Hello,

We sell dinosaur toys through supermarkets and want to add a hand-held pterodactyl for children of three and up. One simple action by the child, with one hand, should make it flap, lunge its head, bite and roar. It is a cheap toy and cost decides a great deal. We expect to sell 500,000 a year.

It has to look big on the shelf: at least 360 mm across the open wings, but no more than 180 mm tall and 150 g with its cells. The wings must fold so that it fits a carton 300 mm wide, and must stay open while a child plays briskly, up to three flaps a second. We want to see movement: 20 degrees or more at the wings, 15 at the head and 20 at the beak. If something has to be pressed, 15 N with the toy held upright is the most we accept.

Children will bend the wings backward. A wing should take 5 N at its tip without lasting damage. Nothing may pinch or prick. The toy must pass EN 71-1 and EN IEC 62115.

It runs on three LR44 cells (4.5 V; each 11.6 mm across and 5.0 to 5.4 mm high), which we already buy. They go in at the factory, and the toy must still roar after two years in a warehouse. Parents change them with an ordinary screwdriver.

The body should be turquoise, with a pale throat and belly. Our maker is a plastics toy factory. Its presses run one colour at a time, and the assembly line works by hand with simple tools.

Please send us a proposal.

Regards,
Purchasing, toys

**Design reasoning**

**What the child does to it**

Four load cases size the toy.
- A thumb presses up to three times a second, with at most 15 N.
- A wing is bent back with 5 N at its tip. The longer wing ends 194 mm from its shoulder, so the shoulder sees 5 × 194 = 970 N mm.
- A child holds a wing, the head or the beak while pressing.
- The toy waits two years with its cells in.

**Thumb or motor**

| Choice | Options | Decision |
|---|---|---|
| Drive | Motor and gearbox; tail trigger; chest button | Button. Lifting both wings twice a second takes about 33 mW, so the cells could feed a motor. But it adds a gear train, and a clutch for wings that are held. A tail trigger must pass the cells. Their well nearly fills the 23.3 mm between the leg flanges. |
| Wing drive | Rack and pinion; lever in a fork | Lever. A pinion for the same stroke needs the same 11 mm radius, plus teeth. |
| Wing fold | Film hinge; pinned knuckles | Pin. A film hinge gives no firm open position. |
| Beak | Second linkage from the button; rod driven by the nod | Rod. It needs no further joint between torso and head. |

**One slider, three levers**

The button and an acetal slider are screwed together with a 3.2 mm gap between them. Three 3 mm knobs lie in that gap: two wing levers and the neck lever. A wing lever has an 11 mm arm, so 26 degrees needs 2 × 11 × sin 13° = 4.95 mm of stroke. The neck's knob lies 15.6 mm below its axle, and the same stroke nods the head 18 degrees. The 0.2 mm of play in the fork costs about 1 degree at a wing.

One spring returns button, wings and neck. It is 29 mm free and 17.4 mm fitted, at 0.61 N/mm: 7.1 N at rest and 10.1 N pressed. Its hardest return is with the toy held chest down:

| Axis | Travel | Needs (estimated masses) | At the fork |
|---|---|---|---|
| Each shoulder | 26° | 15 g at 55 mm + 8 g at 125 mm = 18 N mm | 1.7 N |
| Neck | 18° | 18 g at 45 mm = 8 N mm | 0.5 N |
| Total | | | 3.9 N of 7.1 N; the rest is for friction |

The stroke ends on a post of the inner plate, in line with the thumb, so the switch never carries the push. The switch is touched after 3.7 mm.

**A beak that shuts softly**

The jaw rod stands on a ledge in the chest, 14.3 mm ahead of the neck's axle. The nod lifts it 4.1 mm against the neck. Play and flex take about 0.9 mm, and the rest opens the jaw about 27 degrees. Only a small spring shuts it: its torque peaks near 25 degrees of opening, where 1.2 N on a 6 mm arm is 7.2 N mm, or about 0.2 N at the nearest teeth, 30 mm out. If the jaw is held shut, the rod bends.

**Wings bent backward**

The acetal wing lever enters the torso as a tongue 5.4 mm deep and 3.2 mm high. Alone it would see 5 × 186 / (3.2 × 5.4² / 6) = 60 MPa, close to acetal's yield. So a heel on the inner wing butts on a wall in the back shell, 4.6 mm behind the pin. The tongue is now pulled: 970 / 4.6 = 211 N, or 12 MPa.

**Folding with a click**

A 1.5 mm steel pin runs through three knuckles. A leaf of the inner wing, 9.6 mm long and 1.3 mm thick at its root, drops into a notch when the wing is open and onto a flat at 111 degrees. Held rigidly, it would strain by 1.5 × 1.3 × 0.6 / 9.6² = 1.3 % at the click. The membrane gives too, and I estimate 0.7 %. The bores are formed by staggered windows from both faces, so the wing tools need no side cores.

**Pieces for half a million a year**

Moulding suits this volume. With single-colour presses, each colour change is a joint between pieces.

| Pieces | Material | Process and what it asks |
|---|---|---|
| Torso shells, door, button, inner plate | ABS | Moulded; 1.5 mm skins with draft, straight pull |
| Inner and outer wings, arm covers | ABS | Moulded; 1.5 mm membranes, straight pull |
| Head, throat, palate, neck lever | ABS | Moulded with slides |
| Jaw | ABS | Moulded, parted at its widest line |
| Slider, wing levers, jaw rod | Acetal | Moulded; they slide or flex |
| Legs, crest, tongue | TPE | Moulded; soft where the toy sticks out |
| Eyes | Polystyrene | Moulded in a polished cavity |
| Fold and tongue pins | Steel 23MnB4, nickel-plated | Cut, knurled at one end |
| Contacts | Stainless 301, nickel-plated | Stamped and bent |
| Springs | Stainless 304 | Coiled |
| Sound board | FR4 | Etched and populated |

Bought parts are 15 thread-forming screws 2 × 6, one 2 × 8, the door's M2 screw, washer and nut, two shoulder pins, a 20 mm speaker of 16 ohm, the switch, the wires and the cells.

**Cells and sound**

The contacts stand 14.2 mm apart when free, so they press on every stack from 15.0 to 16.2 mm. The board draws about 2 µA asleep: two years take 0.002 × 17,520 = 35 mAh of 110 mAh. A power switch is therefore left out. Four soldered 0.7 mm wires join speaker and switch to the board. All stay in the torso, and none crosses a joint.

The door hooks under a ledge and closes with one M2 screw. A nylon washer keeps the screw in the door.

**Building it from the back shell up**

1. Solder the wires on the bench. Fit nut, contacts, speaker, inner plate and board in the back shell, and solder the contacts' tags to the board.
2. Add the return spring, snap the slider over the plate's barbed posts, and lay in wing levers and legs.
3. Build the head round its lever, rod and jaw, set it in, and screw the button to the slider.
4. Close the front shell with five screws from behind.
5. Pin the outer wings to the inner ones. Fix each wing on its lever with its arm cover and two screws.
6. Load the cells, lay in the washer, hook in the door and screw it shut.

Parents need only the door screw. Glued head pieces and pressed pins are not meant for repair.

**Check against the brief**

| Target | Verdict |
|---|---|
| One action with one hand | One thumb press moves wings, head and beak, and goes 1.3 mm into the switch's 2 mm; that the switch closes by then must be checked with its supplier |
| 500,000 a year | Not shown yet: the processes suit it, but mould cavities, press hours and line hours must be worked out |
| One-colour presses, hand assembly with simple tools | Met: each moulded piece has one colour; soldering iron, hot tip for the melted pegs and lugs, glue, hand press and screwdriver do the rest |
| Span at least 360 mm | Met: about 410 mm |
| Height at most 180 mm | Met: about 162 mm, at the left wing |
| Folded width at most 300 mm | Met: about 260 mm at the click |
| Mass at most 150 g | Estimated 125 g; to be weighed |
| Wings 20°, head 15° | Met: about 25° and 17° after play |
| Beak 20° | About 27° estimated; to be tested |
| Press at most 15 N | 10.1 N spring + about 1 N for the jaw + friction; to be tested |
| Wings stay open at three flaps a second | To be tested: the notch holds about 4 mJ, a brisk flap throws about 3 mJ |
| 5 N back at the wing tip | Missed by estimate: local yield starts near 3 N beside the open outer wing's knuckle, and near 4 N at the heel's root when folded. Before release for tooling, both spots, which are still too thin in the model, must be thickened until neither yields at 5 N; moulded wings are then to be tested |
| Two years in store | To be tested: the sleep current leaves about 75 of 110 mAh, before the cells' own ageing |
| Ordinary screwdriver for the cells | Met: one cross-recess screw |
| Nothing may pinch or prick; EN 71-1, EN IEC 62115 | To be tested. Tooth tips are 1.1 and 1.2 mm across, wider than the sharp-point tester's 1.02 mm slot |
| Turquoise, with pale throat and belly | Met: moulded in turquoise and ivory plastic |
| Cheap | Not costed; tools, pieces, bought parts and assembly time must be priced before release |

Three more weak spots stay open. The wings and the head have no overload release, so the stress in the levers when a wing or the head is held against the thumb must be worked out before release. A slammed button can unseat an open wing; the leaf's notch must be made deeper or steeper to hold it. The roar draws about 70 mA, which is heavy for these cells, so playing life needs a test, with aged cells too; if they sag, the speaker's current must come down.

design.py (build123d, millimetres) builds the pieces and their assembly, and ends with product, the parts list, where each made piece names the folder of its shop programs. Its other words: bodies: what moves as one, the first standing still; joins: how the copies of a body hold; joints: a tree, each at 0 in the pose drawn; holds_by: the pair that keeps a setting, or hand, or load; lifted: off the floor for this move; flexible: thin and springy; stops: copies that meet at the end of a range; loops: pins that close a linkage; followers: pushed along until they touch; springs: their two ends; cables: drawn only; order: each copy with the way it comes from, and how far; show: about six seconds of the product at work; stands: false if it is held, hung or bolted down; set: formed after fitting; along: threaded on before the wire is fixed; limbs: a latch, tab or flap that bends as part of its piece; yearly: how many are made in a year; spec: the ratings, loads, sizes and flows of such a product; turn: leaves its place by turning. Part 1 of 3:

FILE: design.py
"""Flapping, biting and roaring pterodactyl toy.

A thumb on the chest button pushes a sprung slider toward the back. Slider and button hold between them the ends
of two wing levers and of the neck's lever. The wings swing forward and the head lunges. A rod in the neck stands on
a ledge in the chest, so the lunge drives it up, and it opens the jaw against the jaw's own spring. The end of the
stroke closes the switch of the sound board. The outer wings fold by hand, and click under a leaf, open and folded.

z runs up the spine from the tail's tip, x to the toy's right, y from the back to the chest. Torso, wing and leg
pieces share that origin. Head pieces have their own frame on the neck's axis: x toward the beak, y to the left.
"""

import math
from functools import cache
from typing import NamedTuple

from build123d import *


# Mouldings
WALL, RIB, DRAFT = 1.5, 1.2, 1.2
PLAY, SEAM = 0.2, 0.05
GATE_FLAT = 0.6  # a corner that takes a gate is cut back by this

# Thread-forming screws 2 x 6 and 2 x 8, in wells
SCREW_D, SCREW_L, NAPE_SCREW_L, HEAD_D, HEAD_H = 2, 6, 8, 3.8, 1.66
WELL_D, WELL_OUT, WELL_FLOOR, CLEAR_D = 4.6, 7, 1.3, 2.3
BOSS_D, PILOT_D, PILOT_L, SPIGOT = 4.2, 1.6, 5.3, 0.6

# Trunk: z, half width, depth of the back, depth of the chest, fullness of the back, of the chest
TRUNK = [
    (2.6, 3.6, 3.6, 3.8, 2, 2), (5, 4.9, 4.9, 5.6, 2, 2), (8.5, 7.2, 7, 7.8, 2, 2), (11.5, 11, 9.3, 9.8, 2, 2),
    (13.3, 15.2, 10.7, 11, 2.1, 2.1), (17, 18.2, 12.6, 12.7, 2.3, 2.3), (25, 20.5, 14, 14.2, 2.3, 2.3),
    (33, 17.8, 13.6, 13.8, 2.3, 2.3), (37, 15, 13.3, 14.2, 2.3, 2.3), (39.5, 12.5, 13.4, 15.2, 2.4, 2.3),
    (43.5, 14.5, 14.2, 17.4, 2.5, 2.3), (49, 17.3, 14.8, 18.8, 2.5, 2.3), (55, 18.2, 14.8, 19.6, 2.5, 2.4),
    (61, 18.4, 14.3, 20, 2.5, 2.7), (66, 19.2, 13.3, 18.8, 2.4, 2.8), (70, 17.6, 12.2, 15.5, 2.3, 2.6),
    (74, 13.8, 10.9, 11.8, 2.2, 2.2), (78, 10.2, 9.6, 9.6, 2, 2), (81, 8.9, 8.9, 8.9, 2, 2), (86, 8.5, 8.5, 8.5, 2, 2)]
TAIL_DOME, NECK_Z, SPINE = 2.6, 81, 0.7
RELIEF = 0.4  # scales and wrinkles; the finer grain of the hide is etched into the tools
WRINKLE_W, WRINKLE_SINK = 2.8, 0.15
FRONT_FOLDS = [(-5, 5, 73.5, -0.6), (-8, 8, 69.8, 0.5), (-10, 10, 65.8, 1), (-9, 9, 35, -1), (-11, 6, 31, -0.8), (-6, 12, 27.3, -0.8), (-12, 7, 23.5, -0.8), (-7, 11, 19.8, -0.8), (-8, 8, 16, -0.8), (-5, 5, 12.2, -0.5)]  # x from and to, z, bow
BUTTON_FOLDS = [(-5, 5, 53, 0.5), (-7.5, 6, 49.7, 0.5), (-6, 7.5, 46.3, 0.5), (-5, 5, 43, 0.5)]
# The same on either side, and how far they climb toward the flank
RIB_FOLDS = [(1, 13, 62, -1), (7.5, 15, 57.3, -0.4, 1.5), (10.8, 15.3, 53.6, -0.3, 1.5), (11, 15, 49.8, -0.3, 1.5), (10.6, 13.6, 46, -0.2, 1.5)]
BACK_FOLDS = [(1.3, 5.5, 76.5, -0.3), (1.3, 5.5, 73, -0.3), (1.3, 5.5, 69.5, -0.3), (1.3, 7, 66, -0.3), (1.5, 11, 63.2, -0.4, 0.6), (5, 13, 59.8, -0.4), (9, 14, 56, -0.3), (9, 14, 52, -0.3), (9, 13.5, 48, -0.3),
              (5, 11, 44, -0.4), (1.3, 7.5, 40.3, -0.3), (5, 10, 32.3, -0.3, 4), (8, 12.8, 30.6, -0.3, 4), (12.6, 13.6, 18.5, 0, 10), (2, 9, 13, 0.4)]
DOOR_FOLDS = [(2.2, 6.3, 24.6, -0.3, 3.4), (2.2, 9.6, 20.6, -0.4, 6.2), (2.6, 9.6, 17, -0.4, 5.8)]
BIB = ((-8.5, 81.5), (-7.2, 78.7), (-4, 76.2), (0, 77.4), (4, 80), (6.5, 81.5))  # the throat's lappet, as a relief on the shell
SCALES, SCALE_R = (13.2, 72, 7.6, 7.6), 1.4  # middle and half axes of the patch on a shoulder
ARM_SCALES = ((24.2, 69.8), (25.6, 72.5), (24.2, 75.2))
HIP_X, HIP_Z = 15.7, 25
HIP_EYE, HIP_FLANGE, FLANGE_T = (7.5, 6), 2.4, 2.3  # half height and half depth of the leg's socket, lap and thickness of its flange
DOWEL_AT, DOWEL_D, DOWEL_L = (10.8, 37.1), 1.6, 2.4  # a pair of pins keeps the shells in line above the hips
SHELL_SCREWS = [(-11.5, 76.8, -4.6), (11.5, 76.8, -4.6), (-15.5, 64.5, -1.95), (15.5, 64.5, -1.95), (0, 7.5, -1.95)]
GRILLE_Z, GRILLE_PITCH, GRILLE_W, GRILLE_L = 52, 5.7, 1.8, (7.5, 16, 16, 7.5)

# Shoulders
SHOULDER_X, SHOULDER_Z, FLAP = 17.5, 72.5, 26
BALL_R, BALL_H, BALL_Z, BALL_N, CUP_GAP = 7.6, 8.4, 73.3, 3.2, 0.35
YOKE = [(0, 73, 6, 7.5), (7, 72.6, 6.8, 8.6), (11, 72.6, 7.4, 8.4), (14.5, 73, 8, 7.9)]  # x, z, half height, half depth
SLOT_H, SLOT_BACK, SLOT_FRONT = 3.5, 17.9, 21.3
PIN_D, PIN_L, PIN_BOSS, HUB_D, HUB_H = 2, 10, 4.2, 6, 4.6
LEVER_R, LEVER_H, KNOB_D, PADDLE_H = 11, 3.2, 3, 8.4
PADDLE_BACK, PADDLE_FRONT = -1.2, 2.4  # the tongue reaches from this front to the back of the hub
HEEL_Y, HEEL_STOP_T, CUP_LIP_X = (-6, -3.2), 2, 21.2  # a wing that is forced back butts with its heel on the end of the slot, and pulls on its lever's tongue instead of bending it
BUMPER_X, BUMPER_Y = (9.6, 11), 3.15  # ribs just past a lever's travel keep a forced wing off the slider
ARM_SCREW_X, ARM_PEG_X, ARM_SEAT, PEG_D = 30, 36.5, 2.6, 2

# Button and what it drives
BUTTON_D, BUTTON_Z, BUTTON_GAP, BUTTON_TAPER = 18, 48, 0.25, 0.5
STROKE = 2 * LEVER_R * math.sin(math.radians(FLAP / 2))
KNOB_Y = STROKE / 2
FORK = KNOB_D + 0.2  # gap between button and slider
BUTTON_Y, SLIDER_Y = KNOB_Y + FORK / 2, KNOB_Y - FORK / 2
HORN_X, HORN_Z, BRIDGE_Z = (3.4, 8), 74, 58.7
FORK_WAIST_Z = 56  # up to here the slider is no wider than its horns, and passes between the inner plate's ears
RAIL_X, RAIL_W, SPACER_Z, SPACER_D = 5.7, 1.8, 68.3, 4.2  # the slider's two ribs
GUIDE_Z, GUIDE, GUIDE_PLAY = 60.5, (2.1, 3.1), 0.2  # posts that keep the slider from cocking
BARB, BARB_L, BARB_Y = 0.6, 1.8, BUTTON_Y + PLAY  # their barbs hold the slider down on its spring while the shells are open
CUP_D, CUP_Y, POST_D = 12, 11.3, 6.8  # the return spring's pocket and post
RETURN_SPRING = dict(wire=0.7, outer=9, coils=6, free=29)  # 0.61 N/mm: 7 N at rest, 10 N pressed

NOD, NOD_Z, NECK_BALL_R = 18, 72.5, 12.1
NOD_KNOB = (KNOB_Y, NOD_Z - KNOB_Y / math.tan(math.radians(NOD / 2)))
AXLE_D, WEB_W, CRADLE_X, CRADLE_H, NECK_SLOPE = 3, 3.4, (1.9, 3.1), 8, 50
STEM_W, STEM_Y, STEM_Z, STEM_LIP = 6, (-4.6, 1.65), (77.6, 91.8), (0.8, 1.8)
HAUNCH = ((-7, 76.9), (-1.7, 76.9), (-1.7, 81.3), (STEM_Y[0], 81.3), (-7, 77.8))  # as wide as the stem, it carries the stem into the web
ROD_D, ROD_PLAY, ROD_ELBOW, ROD_TOE, TOE_D = 3, 0.15, 78.8, (14.3, 61.3), 3.4

SPEAKER_D, SPEAKER_Y, SPEAKER_FRAME, SPEAKER_T, MAGNET_D = 20, -11.3, 1.8, 3.2, 12
PLATE_T, MAGNET_GAP = 1.4, 0.6  # the plate lies on the wall round the speaker, and 50 N at the button bends it by half of this gap
PLATE_Y = SPEAKER_Y + SPEAKER_T + MAGNET_GAP + PLATE_T
EAR_X, EAR_Y = 12.6, -5
SWITCH, SWITCH_Z, PLUNGER_D, PLUNGER_L, SWITCH_PAD = (4.7, 3.5, 3.4), 39.2, 1.4, 2.4, 0.6
BOARD, BOARD_CORNER, BOARD_Z, BOARD_Y, BOARD_T = (19, 16.5), 1, 26.5, 5, 1
BOARD_HOLES, BOARD_HOLE_D = ((-6.5, 31.8), (6.5, 31.8)), 2.2
SIGNAL_PADS, SIGNAL_PAD_Z, SPEAKER_LEAD_X, WIRE_D = (1, 3), 33.3, 5.5, 0.7  # x of the switch's and the speaker's holes
CELL_D, CELL_H, CELL_Y, CELL_Z = 11.6, 5.4, -4.5, 22.6  # IEC LR44 at its largest; the lowest is 5.0 high
BAY, BAY_FLOOR = (19.4, 12), 1.4
STRIP_T, STRIP_W, CONTACT_R, CONTACT_PEG_X, CONTACT_PEG_D, CONTACT_HOLE_D = 0.2, 5, 1.2, 5, 1.6, 1.75
CONTACT_ROOT_X, CONTACT_FREE = 8.9, 8  # degrees: free, the crests stand 14.2 apart, and press with 1 to 3 N on any stack from 15.0 to 16.2
TAG_X, TAG_W, TAG_PROUD, TAG_HOLE_D = 2, 1.2, 1, 1.4  # a contact's tag goes through the board and is soldered on its far side
STAKE_D, STAKE_H = 3, 0.7
STAKE_L = STAKE_H * (STAKE_D / CONTACT_PEG_D) ** 2

# Battery door
DOOR, DOOR_Z, DOOR_GAP, DOOR_EAR_D, DOOR_SCREW_Z = (22, 14), 22.3, 0.15, 7, 32.6
DOOR_SEAT, DOOR_SCREW_L, NUT_AF, NUT_H = -11.5, 6, 4, 1.6  # M2 captive screw with the head of ISO 7045, ISO 4032 M2 nut
WAIST_D, WAIST_L = 1.5, 3.8
RETAINER_D, RETAINER_BORE, RETAINER_T = 3.8, 1.55, 0.4  # the thread is driven once through this washer, which then lies on the waist and keeps the screw in the door
NUT_Y, NUT_BOSS = DOOR_SEAT + WAIST_L + PLAY, (7.2, 6.6)
LUG_X, LUG_SET_X, LUG_W, LUG_T = (2.5, 3.5), 1.4, 3, 1  # two lugs are melted over the nut, and take the driver's push
DOOR_TAB, TAB_T, LEDGE_Y = (10, 1.6), 1.5, -8.3  # width and lap of the door's tab, and the flat ledge that it hooks under
DOOR_SWING, SWING_Z = 19, 18.7  # it swings so far about its lower edge, and then draws out; below this height it lies clear of its seat

# Wings. CAMBER: distance from the fold's axis, y of the membrane's front face
CAMBER = [(-135, 0), (-64, 0), (-50, -2.5), (-37, -7), (-24, -10), (-12, -9.5), (0, -5.5), (10, 0), (25, 10.5), (40, 23), (60, 41), (100, 78)]
MEMBRANE, ARM_WALL = 1.5, 1.4
VEIN = ((1.4, 0.45), (1.7, 1.25), (1.4, 1.15), (0.9, 0.4))  # half width and half thickness along a fold of skin
FLANK_FOLDS = [(24, 46, 61, 0.6), (21, 40, 57.2, 0.9), (27, 47, 53.6, 0.6), (20, 38, 50.2, 0.7), (18, 28, 46.4, 0.5)]
FOLD_Y, KNUCKLE_R, FOLD_PIN_D, FOLD_GAP, FOLD_GRIP, FOLD_PLAY = -2.9, 2.5, 1.5, 0.15, 0.04, 0.1
KNUCKLES = (6.2, 17.7, 35, 48.5)  # along the fold: the inner wing has the first and last span, the outer wing the middle one
WINDOWS, WINDOW_W, HAND_TILT = ((7.4, 12.8), (22, 31), (39.8, 45.4)), 2.3, 32
FOLD_PIN, KNURL_L, PIN_CHAMFER, TAB_N, TAB_SKIRT = (8, 46), 6, 0.15, -0.7, -2.1
LEAF, LEAF_WINDOW, LEAF_WINDOW_N = (21.8, 31.2), (21.1, 31.9), -3.2
LEAF_L, LEAF_T, LEAF_TIP_T, LEAF_BLEND = 9.6, 1.3, 1, 1.6  # so that the click strains its ABS by under 1 %
DETENT_AT, DETENT_H, DETENT_RAMP, DETENT_PRELOAD = 215, 0.45, 48, 0.15  # the leaf's nose in the knuckle's notch
CAM, FOLDED = ((19, 2.5), (42, 2.1), (54, 2.1), (66, 2.1), (82, 2.35)), 111  # degrees past the notch and radius: the leaf rests between the two clicks
WRIST_GATE = (-0.2, 3.2)  # along the fold: here the seam leaves room for the gate's scar
ARM_DEPTH = [(7, 6), (6.8, 6), (6.6, 5.8), (6.3, 5.6), (6.4, 5.8), (6.2, 5.8), (5.8, 5.4), (5.4, 5.1), (5.2, 5), (5.6, 5.4), (5.6, 5.4), (5.2, 5.3), (3.6, 2.5), (3.2, 2)]


class Wing(NamedTuple):
    """One wing's sculpt in x (outward) and z. Rails are pairs of points on a limb's two edges."""
    side: int
    fold: tuple  # x, z of the fold axis at the wrist, and its slope
    edge: tuple  # the inner membrane, in smooth runs from corner to corner
    tears: tuple
    arm: tuple  # rails
    wrist_screw: tuple
    veins: tuple
    pebbles: tuple  # corners of the scaly patch ahead of the elbow
    trailing: tuple  # the outer membrane
    bone: tuple  # rails of the wing finger, and half its thickness
    fingers: tuple  # x, z, radius. They lie in the panel's face
    outer_veins: tuple


LEFT = Wing(
    -1, (73.2, 127.9, 26.5),
    (((27, 71), (27, 64.3)), ((27, 64.3), (22.5, 63.6), (20.3, 62), (19.3, 57), (18.3, 49.5), (16, 44), (13.8, 40.2)), ((13.8, 40.2), (15.5, 38.8), (21, 40.8), (29.5, 45), (35, 47.5), (38.5, 46.6), (41.5, 44.2)),
     ((41.5, 44.2), (48, 46)), ((48, 46), (49, 48), (52, 48), (53, 47.3)), ((53, 47.3), (56, 49)), ((56, 49), (58, 48.4)), ((58, 48.4), (72.5, 49), (84, 49.8)), ((84, 49.8), (87, 51.5), (87, 54.5)), ((87, 54.5), (89, 56.3), (89, 59.3)),
     ((89, 59.3), (90.8, 60.3)), ((90.8, 60.3), (93, 65), (94.8, 70), (98, 80.5)), ((98, 80.5), (99.4, 82), (99, 84.5)), ((99, 84.5), (102, 86.2)), ((102, 86.2), (107.5, 94.2), (113, 100.7), (115, 104)), ((115, 104), (117, 106), (117.3, 110)),
     ((117.3, 110), (77, 130)), ((77, 130), (58, 114)), ((58, 114), (53, 108)), ((53, 108), (51, 103), (48.5, 98), (44, 93.2), (37.5, 90.5)), ((37.5, 90.5), (33, 84.7), (28.8, 80), (27, 77))),
    (((89.5, 99.5), (88.5, 98), (88, 96), (89.5, 94.5), (89.5, 92.5), (93.5, 92), (93, 95.5), (92, 98.5)), ((87, 87), (88.5, 83), (90, 78), (91.5, 76.5), (91, 81), (90, 85))),
    ((19, 66, 19, 79.5), (28, 66, 28, 79.5), (40.5, 66.5, 39.5, 79.8), (50, 68, 45, 80.3), (57.5, 69.5, 48, 81.2), (61.3, 74, 49.3, 83), (62, 83, 50.2, 86.5), (62.5, 96, 51.3, 96.5), (62.5, 106, 51.3, 106.5), (63.3, 109.6, 51.8, 115.3),
     (65.3, 112, 55.3, 119.2), (70.5, 117.7, 63, 124.7), (78, 126.3, 73, 130.8), (81, 129.5, 76.5, 133.6)),
    (65, 120),
    (((65, 108.5), (80.5, 108.3), (92, 107.6), (105, 106)), ((65, 103), (75.5, 93.5), (84, 83), (90.5, 70)), ((64, 72), (74.5, 65.5), (81, 60), (85.5, 56))),
    ((32, 81.3), (46.3, 82.3), (48.5, 95.5)),
    (((76, 127), (116, 107)), ((116, 107), (117.5, 108.5)), ((117.5, 108.5), (120.5, 107.5), (124, 109.2)), ((124, 109.2), (137.3, 117.5), (155, 127)), ((155, 127), (155, 132.5)), ((155, 132.5), (159.5, 131.5)), ((159.5, 131.5), (160.5, 133)),
     ((160.5, 133), (163, 131.8), (165, 132.6)), ((165, 132.6), (174, 138.3), (186.7, 144.7), (197.5, 148.4))),
    ((75, 123, 70, 128.5, 2.7), (79.5, 127, 75, 132, 2.7), (85.5, 131.5, 81, 137.3, 2.65), (91.3, 137.3, 88.3, 142.3, 2.5), (100.3, 142.5, 98, 147, 2.3), (109.7, 146.5, 108, 151.5, 2.4), (122, 151.8, 121, 155.7, 2.1), (134.5, 155.3, 134, 159, 2),
     (147, 157.1, 147, 160.6, 2), (158, 157.2, 158.5, 161, 2.1), (165.5, 156.5, 167, 161.5, 2.4), (172.7, 155, 174, 158.6, 2), (185.7, 152.2, 187, 155.1, 1.8), (194.6, 149, 195.8, 151.7, 1.6), (198.3, 147.9, 199.3, 150.1, 1.4)),
    (((81.5, 134, 2), (83.3, 140, 2.7), (83.5, 145, 1.8), (83.5, 149, 1.8), (83.5, 152, 2.1)), ((84.5, 137, 1.8), (87.7, 142, 2), (90.8, 146, 1.8), (93.7, 148.5, 2.1))),
    (((112, 144.5), (138, 151.5), (162, 153), (184, 149)), ((98, 137.5), (122, 142.5), (145, 143.5), (168, 140)), ((90, 131.5), (107, 133), (121, 132.8), (147, 128)), ((104, 124), (114, 121), (121, 118), (127, 115))))
RIGHT = Wing(
    1, (78.7, 122.8, 36),
    (((27, 71), (27, 64)), ((27, 64), (22.5, 63.8), (20.3, 62.3), (19.2, 56), (18.2, 49), (15.4, 43), (13.4, 39.8)), ((13.4, 39.8), (15.5, 38), (22, 39.7), (31.5, 43), (48, 46)), ((48, 46), (49, 47.2), (52.5, 47.5)),
     ((52.5, 47.5), (54.5, 46.5)), ((54.5, 46.5), (65.5, 45), (75.5, 43.1)), ((75.5, 43.1), (78.4, 44.5), (78, 47.5)), ((78, 47.5), (79.5, 49.5)), ((79.5, 49.5), (77, 52)), ((77, 52), (78, 53.8), (80.5, 54.5)), ((80.5, 54.5), (79, 56.3), (76.5, 57.8)),
     ((76.5, 57.8), (78, 59), (81, 57.5), (84, 55.6), (87, 56.5)), ((87, 56.5), (94.5, 66.7), (101, 75.3), (109.3, 83), (110.5, 85.5)), ((110.5, 85.5), (113, 86.5), (114, 88.5)), ((114, 88.5), (116.5, 89), (120.8, 92.5), (122, 97)),
     ((122, 97), (83.5, 124)), ((83.5, 124), (60, 110)), ((60, 110), (55, 106)), ((55, 106), (52.5, 101.5), (49.3, 96.3), (43.5, 91.8), (36.5, 89)), ((36.5, 89), (31.5, 83.8), (28, 80), (27, 76))),
    (((94, 95.5), (96, 92), (96, 86), (94, 82), (92, 82), (91, 86), (89, 88), (91, 90), (92, 93.5)),),
    ((19, 65.8, 19, 79.5), (27, 65.5, 27, 79.3), (36.5, 65.5, 36.5, 78.4), (46, 65.8, 43, 77.8), (53.5, 66, 46, 78.2), (58, 69, 47.4, 79.8), (60.5, 78, 48.8, 83.5), (62, 90.5, 51.2, 93), (62.8, 102, 53.2, 104), (64.2, 105.3, 54.7, 112.8),
     (67, 107.2, 58.5, 115.8), (74.7, 113, 69, 121), (84.5, 119.3, 80, 125), (88, 121.8, 84, 127.3)),
    (71, 116.5),
    (((69, 104.5), (81.5, 102), (92, 99), (103, 95)), ((65.5, 98), (76, 86.5), (83, 77), (89, 66)), ((60.5, 66.5), (68, 61), (72, 57), (75, 53.5)), ((49, 63.5), (49.5, 58), (50, 53), (50, 49.5))),
    ((31, 80.5), (45.5, 80), (49.3, 94)),
    (((81, 121), (119.5, 93.5)), ((119.5, 93.5), (121.5, 95.5)), ((121.5, 95.5), (125, 94.6), (128.5, 95.8)), ((128.5, 95.8), (138.3, 99.4), (148, 102.5)), ((148, 102.5), (148, 105)), ((148, 105), (151, 104)), ((151, 104), (151.5, 107.5)), ((151.5, 107.5), (154.5, 105)),
     ((154.5, 105), (155.5, 106.5)), ((155.5, 106.5), (158, 105)), ((158, 105), (159.5, 106)), ((159.5, 106), (161, 104.9)), ((161, 104.9), (177, 108.5), (193.5, 112), (209.5, 113))),
    ((81, 116.5, 76.5, 122.5, 2.7), (85.5, 120, 81.3, 125.7, 2.7), (91, 123.3, 87.7, 129.5, 2.65), (99, 126, 97.3, 131.4, 2.5), (108.6, 128.5, 107.5, 133.5, 2.4), (121.6, 130.8, 121, 135.4, 2.3), (134, 132.7, 134, 136.5, 2.1), (150, 132.8, 150.3, 136.4, 2),
     (166, 130.8, 166.6, 134.5, 2), (175.3, 128.6, 176.5, 133, 2.2), (180.3, 126.9, 182.4, 131.7, 2.4), (186.2, 124.6, 187.9, 127.8, 2), (199.9, 118.8, 201.5, 121.3, 1.8), (207.2, 114.2, 208.8, 116.5, 1.6), (209.9, 112.4, 211.3, 114.3, 1.4)),
    (((87.5, 126, 2), (91.3, 131.3, 2.4), (92.4, 136, 1.8), (92.8, 138.3, 1.8), (93.2, 140.3, 2)), ((91.5, 128, 1.7), (95.5, 132.3, 1.7), (99.3, 134.6, 1.9), (102.6, 134.8, 2.1))),
    (((122, 128), (146, 129), (171, 125.5), (197, 116.5)), ((108, 124.5), (136.5, 122), (156, 117.5), (174, 111.5)), ((97, 121.5), (117, 117), (130, 112), (144, 105.5)), ((108, 112), (117, 106.5), (123, 102.5), (128, 99))))


class Leg(NamedTuple):
    """One leg's sculpt, x outward. The thigh is rails with half its depth and its y; the rest are rows of x, y, z, radius."""
    side: int
    splay: float  # degrees by which the leg points forward
    thigh: tuple
    shin: tuple
    foot: tuple
    toes: tuple


FLANGE_X, PLUG_WEB = HIP_X - WALL - 0.25, 2  # a web across its core keeps the plug from folding
THIGH_FOLDS, THIGH_FOLDS_X = (0.22, 0.41, 0.6, 0.79), (17.5, 19.5, 21.5, 23.5, 25.5, 27.5)  # shares of the thigh's height
HIP_RAIL = (HIP_X + 0.1, 13.3, HIP_X + 0.1, 36.8)
LEFT_LEG = Leg(
    -1, 28, ((*HIP_RAIL, 9.8, 0), (23, 17.3, 22.5, 39.5, 8.8, 3.5), (29.5, 26, 28, 42.3, 6.8, 7.5), (34, 35, 31.5, 43.8, 4.6, 10.5)),
    ((35.3, 12.3, 41, 4.9), (35, 14.3, 35, 4.2), (33.2, 16.3, 28, 4.2), (31.4, 17.7, 21, 3.6), (30.5, 18, 16, 4.2)),
    ((31.5, 18.7, 16.7, 3), (36.5, 22, 18, 3.7), (41, 26, 20.5, 4.4), (45, 29.5, 24.5, 4.9)),
    (((43.5, 29, 24, 2.8), (42.5, 34, 29, 3.4), (43, 39, 34, 2.9), (44.3, 43, 37.8, 3.4), (45.8, 47, 39.8, 2.8), (47.5, 50, 40.6, 3), (49, 53.5, 41.3, 2.4), (50, 57, 40.3, 1.7), (50, 59.3, 38, 0.9)),
     ((45.5, 30.5, 26, 2.8), (49.5, 35, 31, 3.4), (52.3, 38, 33, 2.8), (55, 41, 33.8, 3.4), (57.5, 44.5, 33.2, 2.8), (59.3, 47, 32, 3), (60.7, 50, 30.8, 2.4), (61, 53, 29.2, 1.7), (60.3, 55.2, 27.7, 0.9)),
     ((46, 29, 23, 2.8), (51.5, 31.5, 24.3, 3.2), (55, 34, 24.8, 2.8), (58.7, 37, 24.6, 3.4), (61, 40, 23, 2.8), (62.2, 42.3, 21.5, 3), (63, 45, 19.7, 2.4), (62.6, 47.7, 18.2, 1.7), (61.6, 50, 17.3, 0.9)),
     ((38.5, 24, 18.3, 2.6), (39.3, 28.5, 14.8, 3), (39.8, 32, 12.6, 3.5), (41, 36, 11.8, 2.8), (42, 38.7, 11.4, 2.9), (43.3, 41.7, 11, 2.3), (44.2, 44.5, 11.5, 1.6), (44.8, 46.6, 12.6, 0.9))))
RIGHT_LEG = Leg(
    1, 20, ((*HIP_RAIL, 9.8, 0), (22.5, 17.3, 23.5, 36.2, 8.6, 1.7), (29.5, 26.5, 30.5, 37.6, 6.3, 3.7), (35, 30.5, 35.3, 38.3, 4.4, 5.2)),
    ((38, 6, 34.5, 4.8), (34, 8.5, 29.5, 4), (29.8, 10.8, 24, 4.1), (26, 12.5, 18, 3.5), (23.5, 13, 13.7, 4)),
    ((24.7, 13.5, 13.7, 2.9), (30, 16, 13.6, 3.4), (36.5, 19, 13.8, 3.8), (43, 22, 17, 4.9)),
    (((42, 22, 17.5, 2.8), (43.2, 24.5, 23, 3.3), (44.8, 26.5, 26, 2.9), (47.3, 29, 28.3, 3.4), (50.3, 33, 30.2, 2.7), (53, 36, 31, 2.9), (56, 39, 31.2, 2.4), (57.8, 42.3, 30.3, 1.7), (58, 44.8, 28.6, 0.9)),
     ((44, 22.5, 18, 2.8), (49.5, 24, 20.7, 3.3), (52.8, 25.3, 21.6, 2.8), (56, 27, 21.7, 3.4), (58.7, 29.3, 20, 2.7), (60.5, 31.5, 18.8, 2.9), (62.4, 34.3, 17.6, 2.4), (63, 37.2, 16.2, 1.7), (62.4, 39.5, 14.8, 0.9)),
     ((43.5, 21.3, 15.3, 2.8), (49, 22, 13.6, 3.2), (52, 22.8, 13, 2.7), (55, 24.3, 12.2, 3.3), (57.3, 26.3, 9.8, 2.7), (58.8, 28.3, 8, 2.9), (60.3, 31, 6, 2.4), (60.2, 34, 4.6, 1.7), (59.2, 36.4, 3.8, 0.9)),
     ((34.5, 18.5, 13, 2.5), (34.3, 22, 10, 3), (34.7, 25.3, 7.8, 3.4), (36, 28.7, 6.3, 2.8), (37.2, 31, 5.5, 2.8), (38.8, 33.8, 4.7, 2.3), (40, 36.3, 4.7, 1.6), (40.8, 38.4, 5.6, 0.9))))
LEG_CORE = [(-8, 25, 5.7, 3.4), (2, 25, 5.5, 3.2), (7, 26.3, 4.4, 2.9), (10, 27.8, 2.9, 2.2)]  # from the plug along the splay, z, half height, half depth

# Head, in its own frame. NECK: rails from nape to throat, half width outside and inside
HEAD_YAW = 50
NECK = [
    (-8.8, NECK_Z, 8.3, NECK_Z, 8.6, 6.6), (-10, 86, 7, 85, 8.4, 6.8), (-11.6, 92.5, 6.2, 89.5, 8.3, 6.8), (-11.8, 100.3, 7, 93, 8.3, 6.8), (-9.7, 107.5, 8.4, 95.2, 8.4, 6.8),
    (-5.3, 113.2, 10.3, 96.4, 8.4, 6.6), (1, 117.3, 12.3, 96.9, 8.4, 6.1), (7.5, 120.2, 14.6, 97.1, 8.3, 5.6), (14.5, 120.5, 18, 97.6, 7.4, 5.15), (20.5, 119, 21.5, 98.8, 6.2, 4.6)]
THROAT_DOME = 3.6
SOCKET_Y, SOCKET_Z = (-1.15, 3.1), 93.5  # two ribs in nape and throat grip the stem
SPLIT = ((0, NECK_Z), (-1.6, 86.5), (-2.2, 93), (-1, 100), (2.7, 105.2), (8.5, 108.9), (14, 110.5))
LIP = ((22.5, 110.5), (26, 109.8), (29.5, 109.9), (33, 111), (36, 111.5), (40, 111.3), (44, 110.8), (50, 111.5), (55, 112), (61, 112.5), (67, 112.3), (74, 111.3))
SKULL_Z = 111.5
SKULL = [(6, 118, 5), (9.5, 121.2, 7.5), (14, 123.6, 8.6), (20, 125.7, 8.9), (27, 126.7, 8.9), (33, 125.7, 8.5), (37, 123.8, 7.8), (41, 122.1, 7.1), (50, 121.7, 6), (57, 121.2, 5.4), (63, 119.8, 4.7), (68, 117.4, 3.7), (70.6, 115.2, 2.6)]  # x, crown, half width
SKULL_ROOM = [(12, 118, 4.6), (16, 120.5, 5.1), (22, 123.3, 5.3), (28, 124.7, 5.4), (33, 123.8, 5.4), (37, 122, 5.4), (41, 120.4, 5.3), (50, 120, 4.4), (57, 119.4, 3.8), (63, 117.8, 3.2), (66.5, 116, 2.5)]
BROW = [(21.8, 118.5, 1.6, 8.9), (22.8, 121.3, 2.3, 9.1), (24.7, 123.3, 1.9, 8.6), (27, 124.4, 2.6, 8.8), (29.6, 124.7, 2.1, 8.4), (32, 124, 2.6, 8.6), (34.3, 122.4, 1.9, 8.1), (36, 120.3, 2.2, 8.4), (36.8, 117.8, 1.5, 8.1)]  # x, z, radius, half width
CHEEK = [(22.5, 115.5, 1.2, 9.2), (25.5, 113.6, 1.9, 9.7), (29.5, 113, 2.2, 9.8), (33.5, 113.9, 1.8, 9.2), (39, 114.3, 1.5, 7.9), (46, 114, 1.2, 6.8)]
NOSTRIL = [(56, 5.3, 118.4, 1.3), (60, 4.9, 118, 1.4), (64.5, 4.2, 116.7, 1.1), (68, 3.6, 115.2, 0.8)]
FOSSA = [(41, 7.7, 118.3, 2), (46, 7.3, 117.7, 2.3), (51.5, 6.8, 116.9, 1.7)]
TEETH = [(53.5, 5.2, 1.5), (56.5, 4.95, 1.7), (59.5, 4.5, 1.4), (62.5, 4.2, 1.7), (65.5, 3.7, 1.4), (68.5, 3, 1.8)]  # x, y, length
GUM_RIB = ((-2.8, 116.3), (-0.6, 112.8))  # its two ends: x from a tooth, z
TOOTH_R, JAW_TOOTH_R = 0.6, 0.56  # round tips, too blunt for the 1.02 slot of the sharp-point tester of EN 71-1
EYE_AT, EYE_TILT, EYE, EYE_Y, EYE_RISE = (29.3, 118.3), -11, (8.6, 4.4), 6.6, 2.3
SADDLE = ((6, 120), (11.5, 120.2), (16.5, 121.6), (21.5, 124.2), (28.5, 126.7))
CREST = [(31, 126.3, 13, 114.5, 4.4), (24, 129, 7.8, 118.6, 4.9), (15.5, 131, 4.3, 122, 4.6), (7.3, 133, -1, 125, 3.9), (-1.5, 136.2, -6.5, 129, 3.3), (-9.8, 140.9, -13, 134, 2.8), (-16, 145.2, -19.5, 139.5, 2.6), (-20.2, 148.6, -24.2, 144.8, 2.4)]
TENON_AT, TENON, TENON_L = (18.5, 121.2), (2.1, 1.8), 9
NAPE_AT, NAPE_SLOPE, NAPE_SEAT = (-9.2, 108.3), 35, 4.6
JAW_AT, JAW_OPEN, JAW_AXLE_D, RAMUS_Y, RAMUS_R = (18.5, 110.5), 36, 3, 7, 2.9
JAW = [  # x, underside, widest line, half width, fullness; underside and half width of the hollow
    (14, 100.5, 110.5, 8.9, 5, 101.5, 6.6), (20, 99, 110.5, 9.3, 5, 100.5, 6.6), (27, 98.8, 108.8, 9, 4, 100.4, 6.6), (33, 99.4, 108.3, 8.2, 3, 101, 6.4), (37, 101, 108.8, 7.3, 2.6, 102.7, 5.7),
    (43, 103.8, 109.3, 6.1, 2.3, 105.3, 4.6), (50, 105.5, 110, 4.8, 2.2, 106.9, 3.5), (60, 107, 110.6, 3.7, 2.2, 108.4, 2.5), (65, 108.3, 111, 2.9, 2.2, 109.7, 1.8), (67.3, 109.4, 111.2, 2.1, 2.2, 110.8, 1)]
RAMUS = ((15.6, 110.5), (16, 106), (18.6, 102.2), (23, 100), (28, 98))
JAW_TEETH = [(49, 3.87), (52, 3.6), (55, 3.3), (58, 3), (61, 2.7)]
TAIL_R, TAIL_DROP, TAIL_D, TAIL_BALL_D = 7.3, 40, 2.7, 4
JAW_SPRING, JAW_FITTED = dict(wire=0.3, outer=4, coils=7, free=15), 8  # 0.2 N/mm
ROD_T, ROD_FRAME, ROD_WINDOW, NOSE_W = 2.6, (8, 92.4, 108.3), (4.7, 94.1, 106.5), 4.2  # width, foot and top
PALATE_Z, PALATE_T, PALATE_X, PALATE_RIBS = 113.3, 1.2, (25.3, 63), (50, 57.5)
TONGUE_AT, TONGUE_W, TONGUE_PIN_L, TONGUE_KNURL_L = (29.5, 109.3), 4.4, 8, 1.7
TONGUE = [(30, 109.1, 0.9, 1.9), (35.5, 107.4, 1.2, 2.1), (41.5, 106, 1.1, 2.1), (48, 104.2, 0.85, 1.9), (56, 103.1, 0.8, 1.5), (61.5, 102.6, 0.75, 1.1)]  # x, z, half thickness, half width

X, Y, Z = Vector(1, 0, 0), Vector(0, 1, 0), Vector(0, 0, 1)
SIDES = (-1, 1)


# Sculpting

def turned(angle, radius=1.0):
    return radius * math.cos(math.radians(angle)), radius * math.sin(math.radians(angle))


def between(rows, steps, k, t):
    """The row at t (0 to 1) from row k to the next, on curves that pass through the rows and never overshoot them."""
    def rate(i):
        i = min(max(i, 0), len(steps) - 1)
        return [(b - a) / steps[i] for a, b in zip(rows[i], rows[i + 1])]

    def slope(i):
        return [2 * p * q / (p + q) if p * q > 0 else 0 for p, q in zip(rate(i - 1), rate(i))]

    return tuple((1 + 2 * t) * (1 - t) ** 2 * a + t * t * (3 - 2 * t) * b + steps[k] * t * (1 - t) * ((1 - t) * p - t * q)
                 for a, b, p, q in zip(rows[k], rows[k + 1], slope(k), slope(k + 1)))


def flow(rows, pitch, placed):
    """More rows, about pitch apart as measured on the first columns."""
    steps = [math.dist(a[:placed], b[:placed]) for a, b in zip(rows, rows[1:])]
    counts = [max(round(step / pitch), 1) for step in steps]
    return [between(rows, steps, k, i / n) for k, n in enumerate(counts) for i in range(n)] + [tuple(rows[-1])]


def row_at(rows, x):
    steps = [b[0] - a[0] for a, b in zip(rows, rows[1:])]
    k = max([0, *(i for i in range(len(steps)) if rows[i][0] <= x)])
    return between(rows, steps, k, (x - rows[k][0]) / steps[k])


def oval(centre, a, b, b_other=None, full=2, full_other=None, count=16, flute=0):
    """A ring of points: half axes a and b (b_other on the far side of a). Fullness 2 is an ellipse, 4 nearly square."""
    points = []
    for k in range(count):
        c, s = turned(67.5 + 360 * k / count)
        n, side = (full, b) if s >= 0 or b_other is None else (full_other or full, -b_other)
        r = (abs(c) ** n + abs(s) ** n) ** (-1 / n)
        points.append(centre + a * r * c + side * r * s * (1 - flute * (k % 3 == 1)))
    return points


def middle(ring):
    return sum(ring, Vector()) / len(ring)


def graded(rings):
    """More rings wherever a step is much longer than the next: a loft through uneven steps bulges."""
    rows = [tuple(c for p in ring for c in p) for ring in rings]
    while True:
        steps = [math.dist(a, b) for a, b in zip(rows, rows[1:])]
        long = [k for k, step in enumerate(steps) if step > 2.2 * min(steps[max(k - 1, 0):k + 2])]
        if not long:
            return [[Vector(row[i:i + 3]) for i in range(0, len(row), 3)] for row in rows]
        rows = [new for k, row in enumerate(rows) for new in ([row, between(rows, steps, k, 0.5)] if k in long else [row])]


def heading(ring, k):
    return (ring[k + 1] - ring[k - 1]) * (2 / 3) - (ring[k + 2] - ring[k - 2]) / 12


def hoop(ring):
    """A closed curve through the ring. Its ends meet a hair off tangent, which keeps a loft from twisting in a bend."""
    hair = (ring[0] - middle(ring)) / 2000
    return Wire(Edge.make_spline([*ring, ring[0]], [heading(ring, 0) - hair, heading(ring, 0) + hair], parameters=list(range(len(ring) + 1)), scale=False))


def halved_hoop(ring):
    """The same in two halves, for straight bodies."""
    half = len(ring) // 2
    return Wire([Edge.make_spline(points, [heading(ring, k), heading(ring, half - k)], parameters=list(range(half + 1)), scale=False)
                 for k, points in ((0, ring[:half + 1]), (half, [*ring[half:], ring[0]]))])


def skin(rings, start=0, end=0, lift=None, curve=hoop):
    """A solid lofted through rings. start, end: depth of a dome that closes it. lift: y to add at each point."""
    def dome(ring, before, depth):
        centre, normal = middle(ring), (ring[0] - ring[len(ring) // 2]).cross(ring[len(ring) // 4] - ring[-len(ring) // 4]).normalized()
        way = normal if normal.dot(centre - middle(before)) > 0 else -normal
        wide, wider = (sum((p - middle(r)).length for p in r) for r in (ring, before))
        narrowing = min(max((wider / wide - 1) * depth / (centre - middle(before)).length, 0), 0.5)
        return [[centre + (p - centre) * c * (1 - narrowing * s) + way * depth * s for p in ring] for c, s in map(turned, (18, 34, 48, 60, 70, 78))] if depth else []

    def lifted(ring, flat):
        c = middle(ring)
        if flat:
            slope = Vector(lift(c + X * 0.5) - lift(c - X * 0.5), 0, lift(c + Z * 0.5) - lift(c - Z * 0.5))
        return [p + Y * (lift(c) + slope.dot(p - c) if flat else lift(p)) for p in ring]

    rings = graded([*dome(rings[0], rings[1], start)[::-1], *rings, *dome(rings[-1], rings[-2], end)])
    if lift:
        rings = [lifted(ring, k in (0, len(rings) - 1)) for k, ring in enumerate(rings)]
    return Solid.make_loft([curve(ring) for ring in rings])


def railed(rail, back, front, y=0, inset=0, **form):
    """The ring whose widest line runs between two points of the xz plane."""
    a, b = Vector(rail[0], y, rail[1]), Vector(rail[2], y, rail[3])
    half = (b - a) / 2
    return oval(a + half, half - half.normalized() * inset, Y * front, -Y * back, **form)


def strand(rows, pitch=3, full=2, **ends):
    """A limb along a path in the xz plane: rows of x, z, half width, half thickness along y."""
    rows, rings = flow(rows, pitch, 2), []
    for k, (x, z, w, h) in enumerate(rows):
        a, b = rows[max(k - 1, 0)], rows[min(k + 1, len(rows) - 1)]
        rings.append(oval(Vector(x, 0, z), Vector(a[1] - b[1], 0, b[0] - a[0]).normalized() * w, Y * h, full=full))
    return skin(rings, **{"start": rows[0][2], "end": rows[-1][2], **ends})


def tube(rows, pitch=2.8):
    """A round limb with ball ends: rows of x, y, z, radius."""
    rows, rings, aside = flow(rows, pitch, 3), [], Vector(-1, 1.3, 0.4)
    for k, row in enumerate(rows):
        way = (Vector(rows[min(k + 1, len(rows) - 1)][:3]) - Vector(rows[max(k - 1, 0)][:3])).normalized()
        aside = (aside - way * aside.dot(way)).normalized()
        rings.append(oval(Vector(row[:3]), aside * row[3], way.cross(aside) * row[3], count=12))
    return skin(rings, rows[0][3], rows[-1][3])


@cache
def crossings(body, x, z):
    """Where a line along y passes through the body's skin, with the normals there."""
    return body.find_intersection_points(Axis((x, 0, z), Y))


def under(body, way, depth):
    """Gives, for a place in x and z, the y that lies so deep under that side of the body."""
    return lambda p: way * (max(way * at.Y for at, _ in crossings(body, p.X, p.Z)) - depth)


def bowed(x0, x1, z, bow, climb=0):
    return [(x0 + (x1 - x0) * k / 6, z + bow * math.sin(math.pi * k / 6) + climb * k / 6) for k in range(7)]


def on_rail(rail, share):
    x0, z0, x1, z1, *_ = rail
    return x0 + (x1 - x0) * share, z0 + (z1 - z0) * share


def wrinkle(path, lift, depth, rise=RELIEF / 2, way=0):
    """A soft ridge that rises out of the skin and sinks back, on both sides or only that way. lift: the y that lies that depth under the skin."""
    path = [Vector(x, 0, z) for x, z in path]
    aside = Y.cross(path[-1] - path[0]).normalized() * WRINKLE_W / 2

    def section(p, crest):
        roof = [(q + Y * lift(q), Y * (depth + height)) for q, height in ((p + aside, -WRINKLE_SINK), (p, crest), (p - aside, -WRINKLE_SINK))]
        if way:
            return Wire.make_polygon([q + up * way for q, up in roof] + [roof[1][0] - Y * depth * way])
        return Wire.make_polygon([q + up for q, up in roof] + [q - up for q, up in roof[::-1]])

    return Solid.make_loft([section(p, rise if 0 < k < len(path) - 1 else -WRINKLE_SINK / 2) for k, p in enumerate(path)], ruled=True)


def skin_folds(body, way, paths, rise=RELIEF / 2):
    """Wrinkles on the back or the front of a body."""
    return [wrinkle(path, under(body, way, WALL / 3), WALL / 3, rise, way) for path in paths]


def skin_at(body, way, x, z):
    """The place and the normal of the skin on that side."""
    return max(crossings(body, x, z), key=lambda hit: way * hit[0].Y)


def scale_plate(at, normal, radius, k, rise=RELIEF):
    """A bevelled scale on the skin; k varies its corners."""
    def rim(height, r):
        return Plane(at + normal * height, z_dir=normal) * Wire.make_polygon([turned(37 * k + 360 * i / (5 + k % 2), r) for i in range(5 + k % 2)])

    return Solid.make_loft([rim(-RELIEF, radius + RELIEF), rim(rise, radius - 1.4 * RELIEF)], ruled=True)


# Plain features

def at_y(y):
    """Sketch plane with x and z as its axes; it extrudes toward the back."""
    return Plane.XZ.offset(-y)


def outline(*runs):
    """A face in x and z, bounded by smooth runs of points; straight lines join one run to the next."""
    runs, edges = [[Vector(x, 0, z) for x, z in run] for run in runs], []
    for run, following in zip(runs, runs[1:] + runs[:1]):
        if len(run) > 1:
            edges.append(Edge.make_spline(run) if len(run) > 2 else Edge.make_line(*run))
        if (run[-1] - following[0]).length > 1e-6:
            edges.append(Edge.make_line(run[-1], following[0]))
    return Face(Wire(edges))


def corners(*points):
    return outline(*([p] for p in points))


def through(face, y0, y1):
    return Solid.extrude(Pos(0, y0, 0) * face, Y * (y1 - y0))


def across(points, x0, x1):
    """A polygon in y and z, drawn out along x."""
    return Solid.extrude(Face(Wire.make_polygon([(x0, y, z) for y, z in points])), X * (x1 - x0))


def roofed(face, pitch):
    """The face drawn out to both sides, rising by that angle."""
    half = Solid.extrude(face, Vector(0, *turned(pitch, 15)))
    return half + half.mirror(Plane.XZ)


def block(x, y, z):
    (x0, x1), (y0, y1), (z0, z1) = sorted(x), sorted(y), sorted(z)
    return Solid.make_box(x1 - x0, y1 - y0, z1 - z0, Plane((x0, y0, z0)))


def post(at, way, d, length, draft=0):
    """A round post of diameter d at its tip "at", running along way, and growing by the draft."""
    plane = Plane(at, z_dir=way)
    return Solid.make_cone(d / 2, d / 2 + length * math.tan(math.radians(draft)), length, plane) if draft else Solid.make_cylinder(d / 2, length, plane)


def pilot(mouth, way, length=PILOT_L):
    """The cored hole that a screw forms its thread in."""
    return post(mouth, way, PILOT_D, length, -DRAFT)


def tooth(tip, way, radius, length, draft):
    """A cone with a ball for its tip, running from the tip along way."""
    c, s = turned(draft, radius)
    with BuildPart() as part:
        with BuildSketch(Plane.XZ):
            with BuildLine():
                RadiusArc((0, 0), (c, radius - s), -radius)
                Polyline((c, radius - s), (c + (length - radius + s) * s / c, length), (0, length), (0, 0))
            make_face()
        revolve(axis=Axis.Z)
    return Plane(tip, z_dir=way) * part.part


def pillar(x, z, y0, y1, draft=DRAFT / 2):
    """A rectangular rib with its tip at y0, growing by the draft toward y1."""
    (x0, x1), (z0, z1), grow = sorted(x), sorted(z), abs(y1 - y0) * math.tan(math.radians(draft))
    return Solid.make_loft([Wire.make_polygon([(x0 - g, y, z0 - g), (x1 + g, y, z0 - g), (x1 + g, y, z1 + g), (x0 - g, y, z1 + g)]) for y, g in ((y0, 0), (y1, grow))], ruled=True)

# Torso

def shoulder_rings(wall):
    r, h = BALL_R - wall, BALL_H - wall
    rows = [(x, z, high - wall, deep - wall, 2.4) for x, z, high, deep in YOKE]
    for c, s in map(turned, (0, 20, 38, 54, 67, 77, 84)):
        rows.append((SHOULDER_X + r * s, BALL_Z, h * (1 - s ** BALL_N) ** (1 / BALL_N), r * c, BALL_N - s))
    rows = [(-x, *rest) for x, *rest in rows[:0:-1]] + rows
    return [oval(Vector(x, 0, z), Z * high, Y * deep, full=n, count=24) for x, z, high, deep, n in rows]


@cache
def trunk(wall=0):
    """The trunk's skin, or the room that a wall leaves inside it."""
    top = TRUNK[-1][0]
    rings = []
    for z in [row[0] for row in flow(TRUNK, 2.6, 2) if TRUNK[0][0] + wall <= row[0] < top - 1] + [top]:
        (_, *sizes, full_back, full_front), low, high = row_at(TRUNK, z), row_at(TRUNK, z - 1.2), row_at(TRUNK, z + 1.2)
        w, back, front = (size - wall * math.hypot(1, (high[i] - low[i]) / 2.4) for i, size in enumerate(sizes, 1))
        rings.append(oval(Vector(0, 0, z), X * w, Y * front, -Y * back, full_front, full_back, count=24))
        if not wall:  # the ridge of the spine
            rings[-1] = [p - Y * SPINE * min(z / 12, max(NECK_Z - z, 0) / 12, 1) * (p.Y < 0 and abs(p.X) < 0.25 * w) for p in rings[-1]]
    return skin(rings, start=TAIL_DOME - wall / 2, curve=halved_hoop)


def neck_ball(grow=0):
    return Solid.make_sphere(NECK_BALL_R + grow, Plane((0, 0, NOD_Z), -Z, X))


@cache
def torso(wall=0):
    """Trunk and shoulders, with the hips' faces cut flat but for their draft, and the top rounded for the neck."""
    lean = 20 * math.tan(math.radians(DRAFT))
    with BuildPart() as part:
        add(trunk(wall))
        with BuildSketch(Plane.XY.offset(10)):
            x = HIP_X - wall
            Polygon((x - lean, -20), (30, -20), (30, 20), (x - lean, 20), (x, 0), align=None)
            mirror(about=Plane.YZ)
        extrude(amount=29, mode=Mode.SUBTRACT)
        add(block((-14, 14), (-14, 14), (NECK_Z - 2 - wall / 2, 90)) - neck_ball(-wall), mode=Mode.SUBTRACT)
        add(skin(shoulder_rings(wall)))
    return part.part


def scales(way, slot_x):
    """Plates that stand proud of a shoulder. On its ball they are lower than the gap under the arm's cup."""
    x0, z0, half_x, half_z = SCALES
    plates = []
    for k, spot in enumerate(HexLocations(1.45, 7, 7).local_locations):
        x, z = x0 + spot.position.X, z0 + spot.position.Y
        in_well = way < 0 and any(math.dist((x, z), well[:2]) < WELL_D / 2 + 1.2 for well in SHELL_SCREWS)
        in_slot = x > slot_x - 1 and abs(z - SHOULDER_Z) < SLOT_H / 2 + 0.5
        if math.hypot((x - x0) / half_x, (z - z0) / half_z) < 1 and not in_well and not in_slot:
            at, normal = skin_at(torso(), way, x, z)
            on_chest = way > 0 and trunk().is_inside(at - normal * SEAM)
            if abs(normal.Y) > 0.68 and not on_chest:
                plates.append(scale_plate(at, normal, SCALE_R, k, RELIEF if x < SHOULDER_X - 1 else RELIEF / 2))
    return paired(plates)


def paired(shapes):
    return shapes + [shape.mirror(Plane.YZ) for shape in shapes]


def hide_folds(rows, way):
    """Wrinkles across the chest and belly, or across the back."""
    return skin_folds(trunk(), way, [bowed(*row) for row in rows])


NECK_WAY = Vector(0, *turned(NECK_SLOPE))  # the head goes in along it, over the back shell's half of the ball


def neck_opening():
    """In the back shell: the stem's slot, whose end stops a head that is forced back, and the way in for the axle."""
    with BuildPart() as part:
        with BuildSketch(Plane.YZ):
            SlotCenterPoint((2 * NECK_WAY.Y, NOD_Z + 2 * NECK_WAY.Z), (0, NOD_Z), AXLE_D + PLAY)
        extrude(amount=4, both=True)
    return [part.part, pillar((-STEM_W / 2 - PLAY, STEM_W / 2 + PLAY), (79, 86), STEM_Y[0] - ROD_PLAY, 2)]


def hip_plug(x0, x1, grow):
    return Solid.extrude(Face(Wire.make_ellipse(HIP_EYE[0] + grow, HIP_EYE[1] + grow, Plane((x0, 0, HIP_Z), Z, X))), X * (x1 - x0))


def shell_openings(way, slot_x):
    """What the shells are cut by along their seam: legs, wing levers and their pins, the neck's lever. The front one ends flat under the neck."""
    cuts = neck_opening() if way < 0 else [pillar((-12, 12), (NECK_Z, 90), -1, 12), post((-4, 0, NOD_Z), X, AXLE_D + PLAY, 8)]
    for s in SIDES:
        cuts += [hip_plug(s * (HIP_X - 2.5), s * (HIP_X + 1), 0), pillar((s * (slot_x + 0.05), s * 27), (SHOULDER_Z - SLOT_H / 2, SHOULDER_Z + SLOT_H / 2), way * 9, -way),
                 post((s * SHOULDER_X, 0, SHOULDER_Z - PIN_L / 2 - PLAY), Z, PIN_D + PLAY, PIN_L + 2 * PLAY)]
    return cuts


def cradles(way):
    """Ribs that rise from a shell to the seam and carry the neck's axle and the shoulder pins, whose bores end blind in bosses; the levers' bumpers."""
    ribs = []
    for s in SIDES:
        ribs.append(pillar((s * CRADLE_X[0], s * CRADLE_X[1]), (NOD_Z - CRADLE_H / 2, NOD_Z + CRADLE_H / 2), -way * 0.2, way * 21))
        ribs.append(pillar((s * BUMPER_X[0], s * BUMPER_X[1]), (SHOULDER_Z - LEVER_H / 2, SHOULDER_Z + LEVER_H / 2), way * BUMPER_Y, way * 16))
        for t in SIDES:
            z = SHOULDER_Z + t * (HUB_H / 2 + PLAY)
            ribs.append(pillar((s * (SHOULDER_X - 3.2), s * 27), (z, z + t * WALL), -way * 0.2, way * 16))
            ribs.append(pillar((s * (SHOULDER_X - PIN_BOSS / 2), s * (SHOULDER_X + PIN_BOSS / 2)), (z + t * PLAY, SHOULDER_Z + t * (PIN_L / 2 + PLAY + RIB)), -way * 0.2, way * 16))
    return ribs


def heel_stops():
    """In the back shell: a wall across the end of each shoulder's slot."""
    return [pillar((s * (SLOT_BACK - HEEL_STOP_T), s * (SLOT_BACK + PLAY)), (SHOULDER_Z - HUB_H / 2 - RIB, SHOULDER_Z + HUB_H / 2 + RIB), HEEL_Y[1] - SEAM, -16) for s in SIDES]


def neck_stops():
    """In the front shell: the axle's ribs go on up, and meet the stem of a head that is forced forward."""
    swept = block((-5, 5), (-20, STEM_Y[1] + SEAM), (60, 100)).rotate(Axis((0, 0, NOD_Z), X), -NOD)
    return [pillar((s * CRADLE_X[0], s * CRADLE_X[1]), (NOD_Z, NECK_Z + 1), -0.2, 21) - swept for s in SIDES]


def dowels():
    return [Vector(s * DOWEL_AT[0], 0, DOWEL_AT[1]) for s in SIDES]


def door_outline(grow):
    with BuildSketch() as sketch:
        with Locations((0, DOOR_Z)):
            RectangleRounded(DOOR[0] + 2 * grow, DOOR[1] + 2 * grow, 1.2 + grow)
        with Locations((0, DOOR_SCREW_Z - 4)):
            SlotCenterToCenter(8, DOOR_EAR_D + 2 * grow, rotation=90)
    return Plane.XZ * sketch.face()


def door_recess():
    """The door is seated on the bay's walls; by its lower corners they stand back, so that it can swing."""
    with BuildPart() as part:
        extrude(Pos(0, LEDGE_Y + 0.3, 0) * door_outline(DOOR_GAP), 8, dir=-Y, taper=-DRAFT / 2)
        add(trunk(WALL + SEAM) - block((-20, 20), (-20, 0), (0, SWING_Z)), mode=Mode.SUBTRACT)
    return part.part


def cell_bay():
    return pillar((-BAY[0] / 2, BAY[0] / 2), (CELL_Z - BAY[1] / 2, CELL_Z + BAY[1] / 2), BAY_FLOOR, -16)


def bay_walls():
    return pillar((-BAY[0] / 2 - WALL, BAY[0] / 2 + WALL), (CELL_Z - BAY[1] / 2 - WALL, CELL_Z + BAY[1] / 2 + WALL), BAY_FLOOR + WALL, -16)


def tab_pocket():
    width, edge = (-DOOR_TAB[0] / 2 - 0.3, DOOR_TAB[0] / 2 + 0.3), DOOR_Z - DOOR[1] / 2 - DOOR_GAP
    return pillar(width, (11, edge), -16, 5) + pillar(width, (11, edge + 2.5), -16, LEDGE_Y + TAB_T + 1.2)


def tab_ledge():
    """Inside the shell, below the door's opening; its ends are tied into the corners of the bay."""
    half = DOOR[0] / 2 + DOOR_GAP + RIB
    ends = pillar((-half, half), (10, SWING_Z + 0.8), LEDGE_Y + 1.3, -16) - tab_pocket()
    return [ends, block((-half + 1, half - 1), (-16, LEDGE_Y), (10, DOOR_Z - DOOR[1] / 2))]


def speaker_wall():
    """The speaker's seat, and the wall round it that carries the inner plate, notched for the two leads."""
    wall = post((0, PLATE_Y - PLATE_T, GRILLE_Z), -Y, SPEAKER_D + 2.7, 9, DRAFT) - post((0, -17, GRILLE_Z), Y, SPEAKER_D - 2.2, 12, DRAFT)
    return wall - [pillar((s * (SPEAKER_LEAD_X - 0.9), s * (SPEAKER_LEAD_X + 0.9)), (40, 46), SPEAKER_Y + 1.4, 0) for s in SIDES]


def nut_lugs(inner, height):
    return [pillar((s * inner, s * LUG_X[1]), (DOOR_SCREW_Z - LUG_W / 2, DOOR_SCREW_Z + LUG_W / 2), NUT_Y + NUT_H + height, NUT_Y + NUT_H) for s in SIDES]


LUG_H = LUG_T * (LUG_X[1] - LUG_SET_X) / (LUG_X[1] - LUG_X[0])


def grille():
    with BuildSketch() as sketch:
        for k, length in enumerate(GRILLE_L):
            with Locations((0, GRILLE_Z + (k - 1.5) * GRILLE_PITCH)):
                RectangleRounded(length, GRILLE_W, 0.3)
    return [through(Plane.XZ * face, -16, SPEAKER_Y + 0.1) for face in sketch.faces()]


def wells():
    return [post((x, seat, z), -Y, WELL_D, 14, DRAFT) for x, z, seat in SHELL_SCREWS]


def stakes():
    """Where the two pegs leave the cell contacts, and are melted over them."""
    return [Vector(s * CONTACT_PEG_X, BAY_FLOOR + WALL + STRIP_T, CELL_Z) for s in SIDES]


def ear_recess():
    """Seat of the door's ear, with a crescent above it for a fingernail."""
    with BuildPart() as part:
        with BuildSketch(at_y(DOOR_SEAT + RIB)):
            with Locations((0, DOOR_SCREW_Z - 1.9)):
                SlotCenterToCenter(6.2, DOOR_EAR_D + 2 * DOOR_GAP + 0.1, rotation=90)
        extrude(amount=6, taper=-DRAFT)
    return part.part


def inner_pockets():
    """In the back shell: pockets for nut and washer, contact windows, speaker seat, dowel holes and pilots."""
    with BuildPart() as part:
        with BuildSketch(at_y(NUT_Y)):
            with Locations((0, DOOR_SCREW_Z)):
                RegularPolygon(NUT_AF / 2 + SEAM, 6, major_radius=False)
        extrude(amount=-NUT_H, taper=-DRAFT / 2)
        with BuildSketch(at_y(BAY_FLOOR - 0.1)):
            with Locations([(s * (BAY[0] / 2 - 1.05), CELL_Z) for s in SIDES]):
                Rectangle(2.1, STRIP_W + 0.4)
        extrude(amount=-2)
        add([post((0, -12, DOOR_SCREW_Z), Y, CLEAR_D + 0.2, 5, DRAFT), post((0, SPEAKER_Y, GRILLE_Z), Y, SPEAKER_D + 0.3, 4, DRAFT / 2)])
        add(post((0, DOOR_SEAT + RIB + RETAINER_T + SEAM, DOOR_SCREW_Z), -Y, RETAINER_D + 2 * PLAY, 1))
        add([post(at, -Y, DOWEL_D + PLAY, DOWEL_L + 0.4) for at in dowels()])
        add([pilot((s * EAR_X, EAR_Y, GRILLE_Z), -Y) for s in SIDES])
        add([pilot((x, BOARD_Y, z), -Y, PILOT_L + WELL_FLOOR - BOARD_T) for x, z in BOARD_HOLES])
    return part.part


def board_rest():
    with BuildPart() as part:
        with BuildSketch(at_y(BAY_FLOOR + WALL)):
            with Locations((0, 17.6)):
                Rectangle(12, 2.4)
        extrude(amount=BAY_FLOOR + WALL - BOARD_Y)
    return part.part
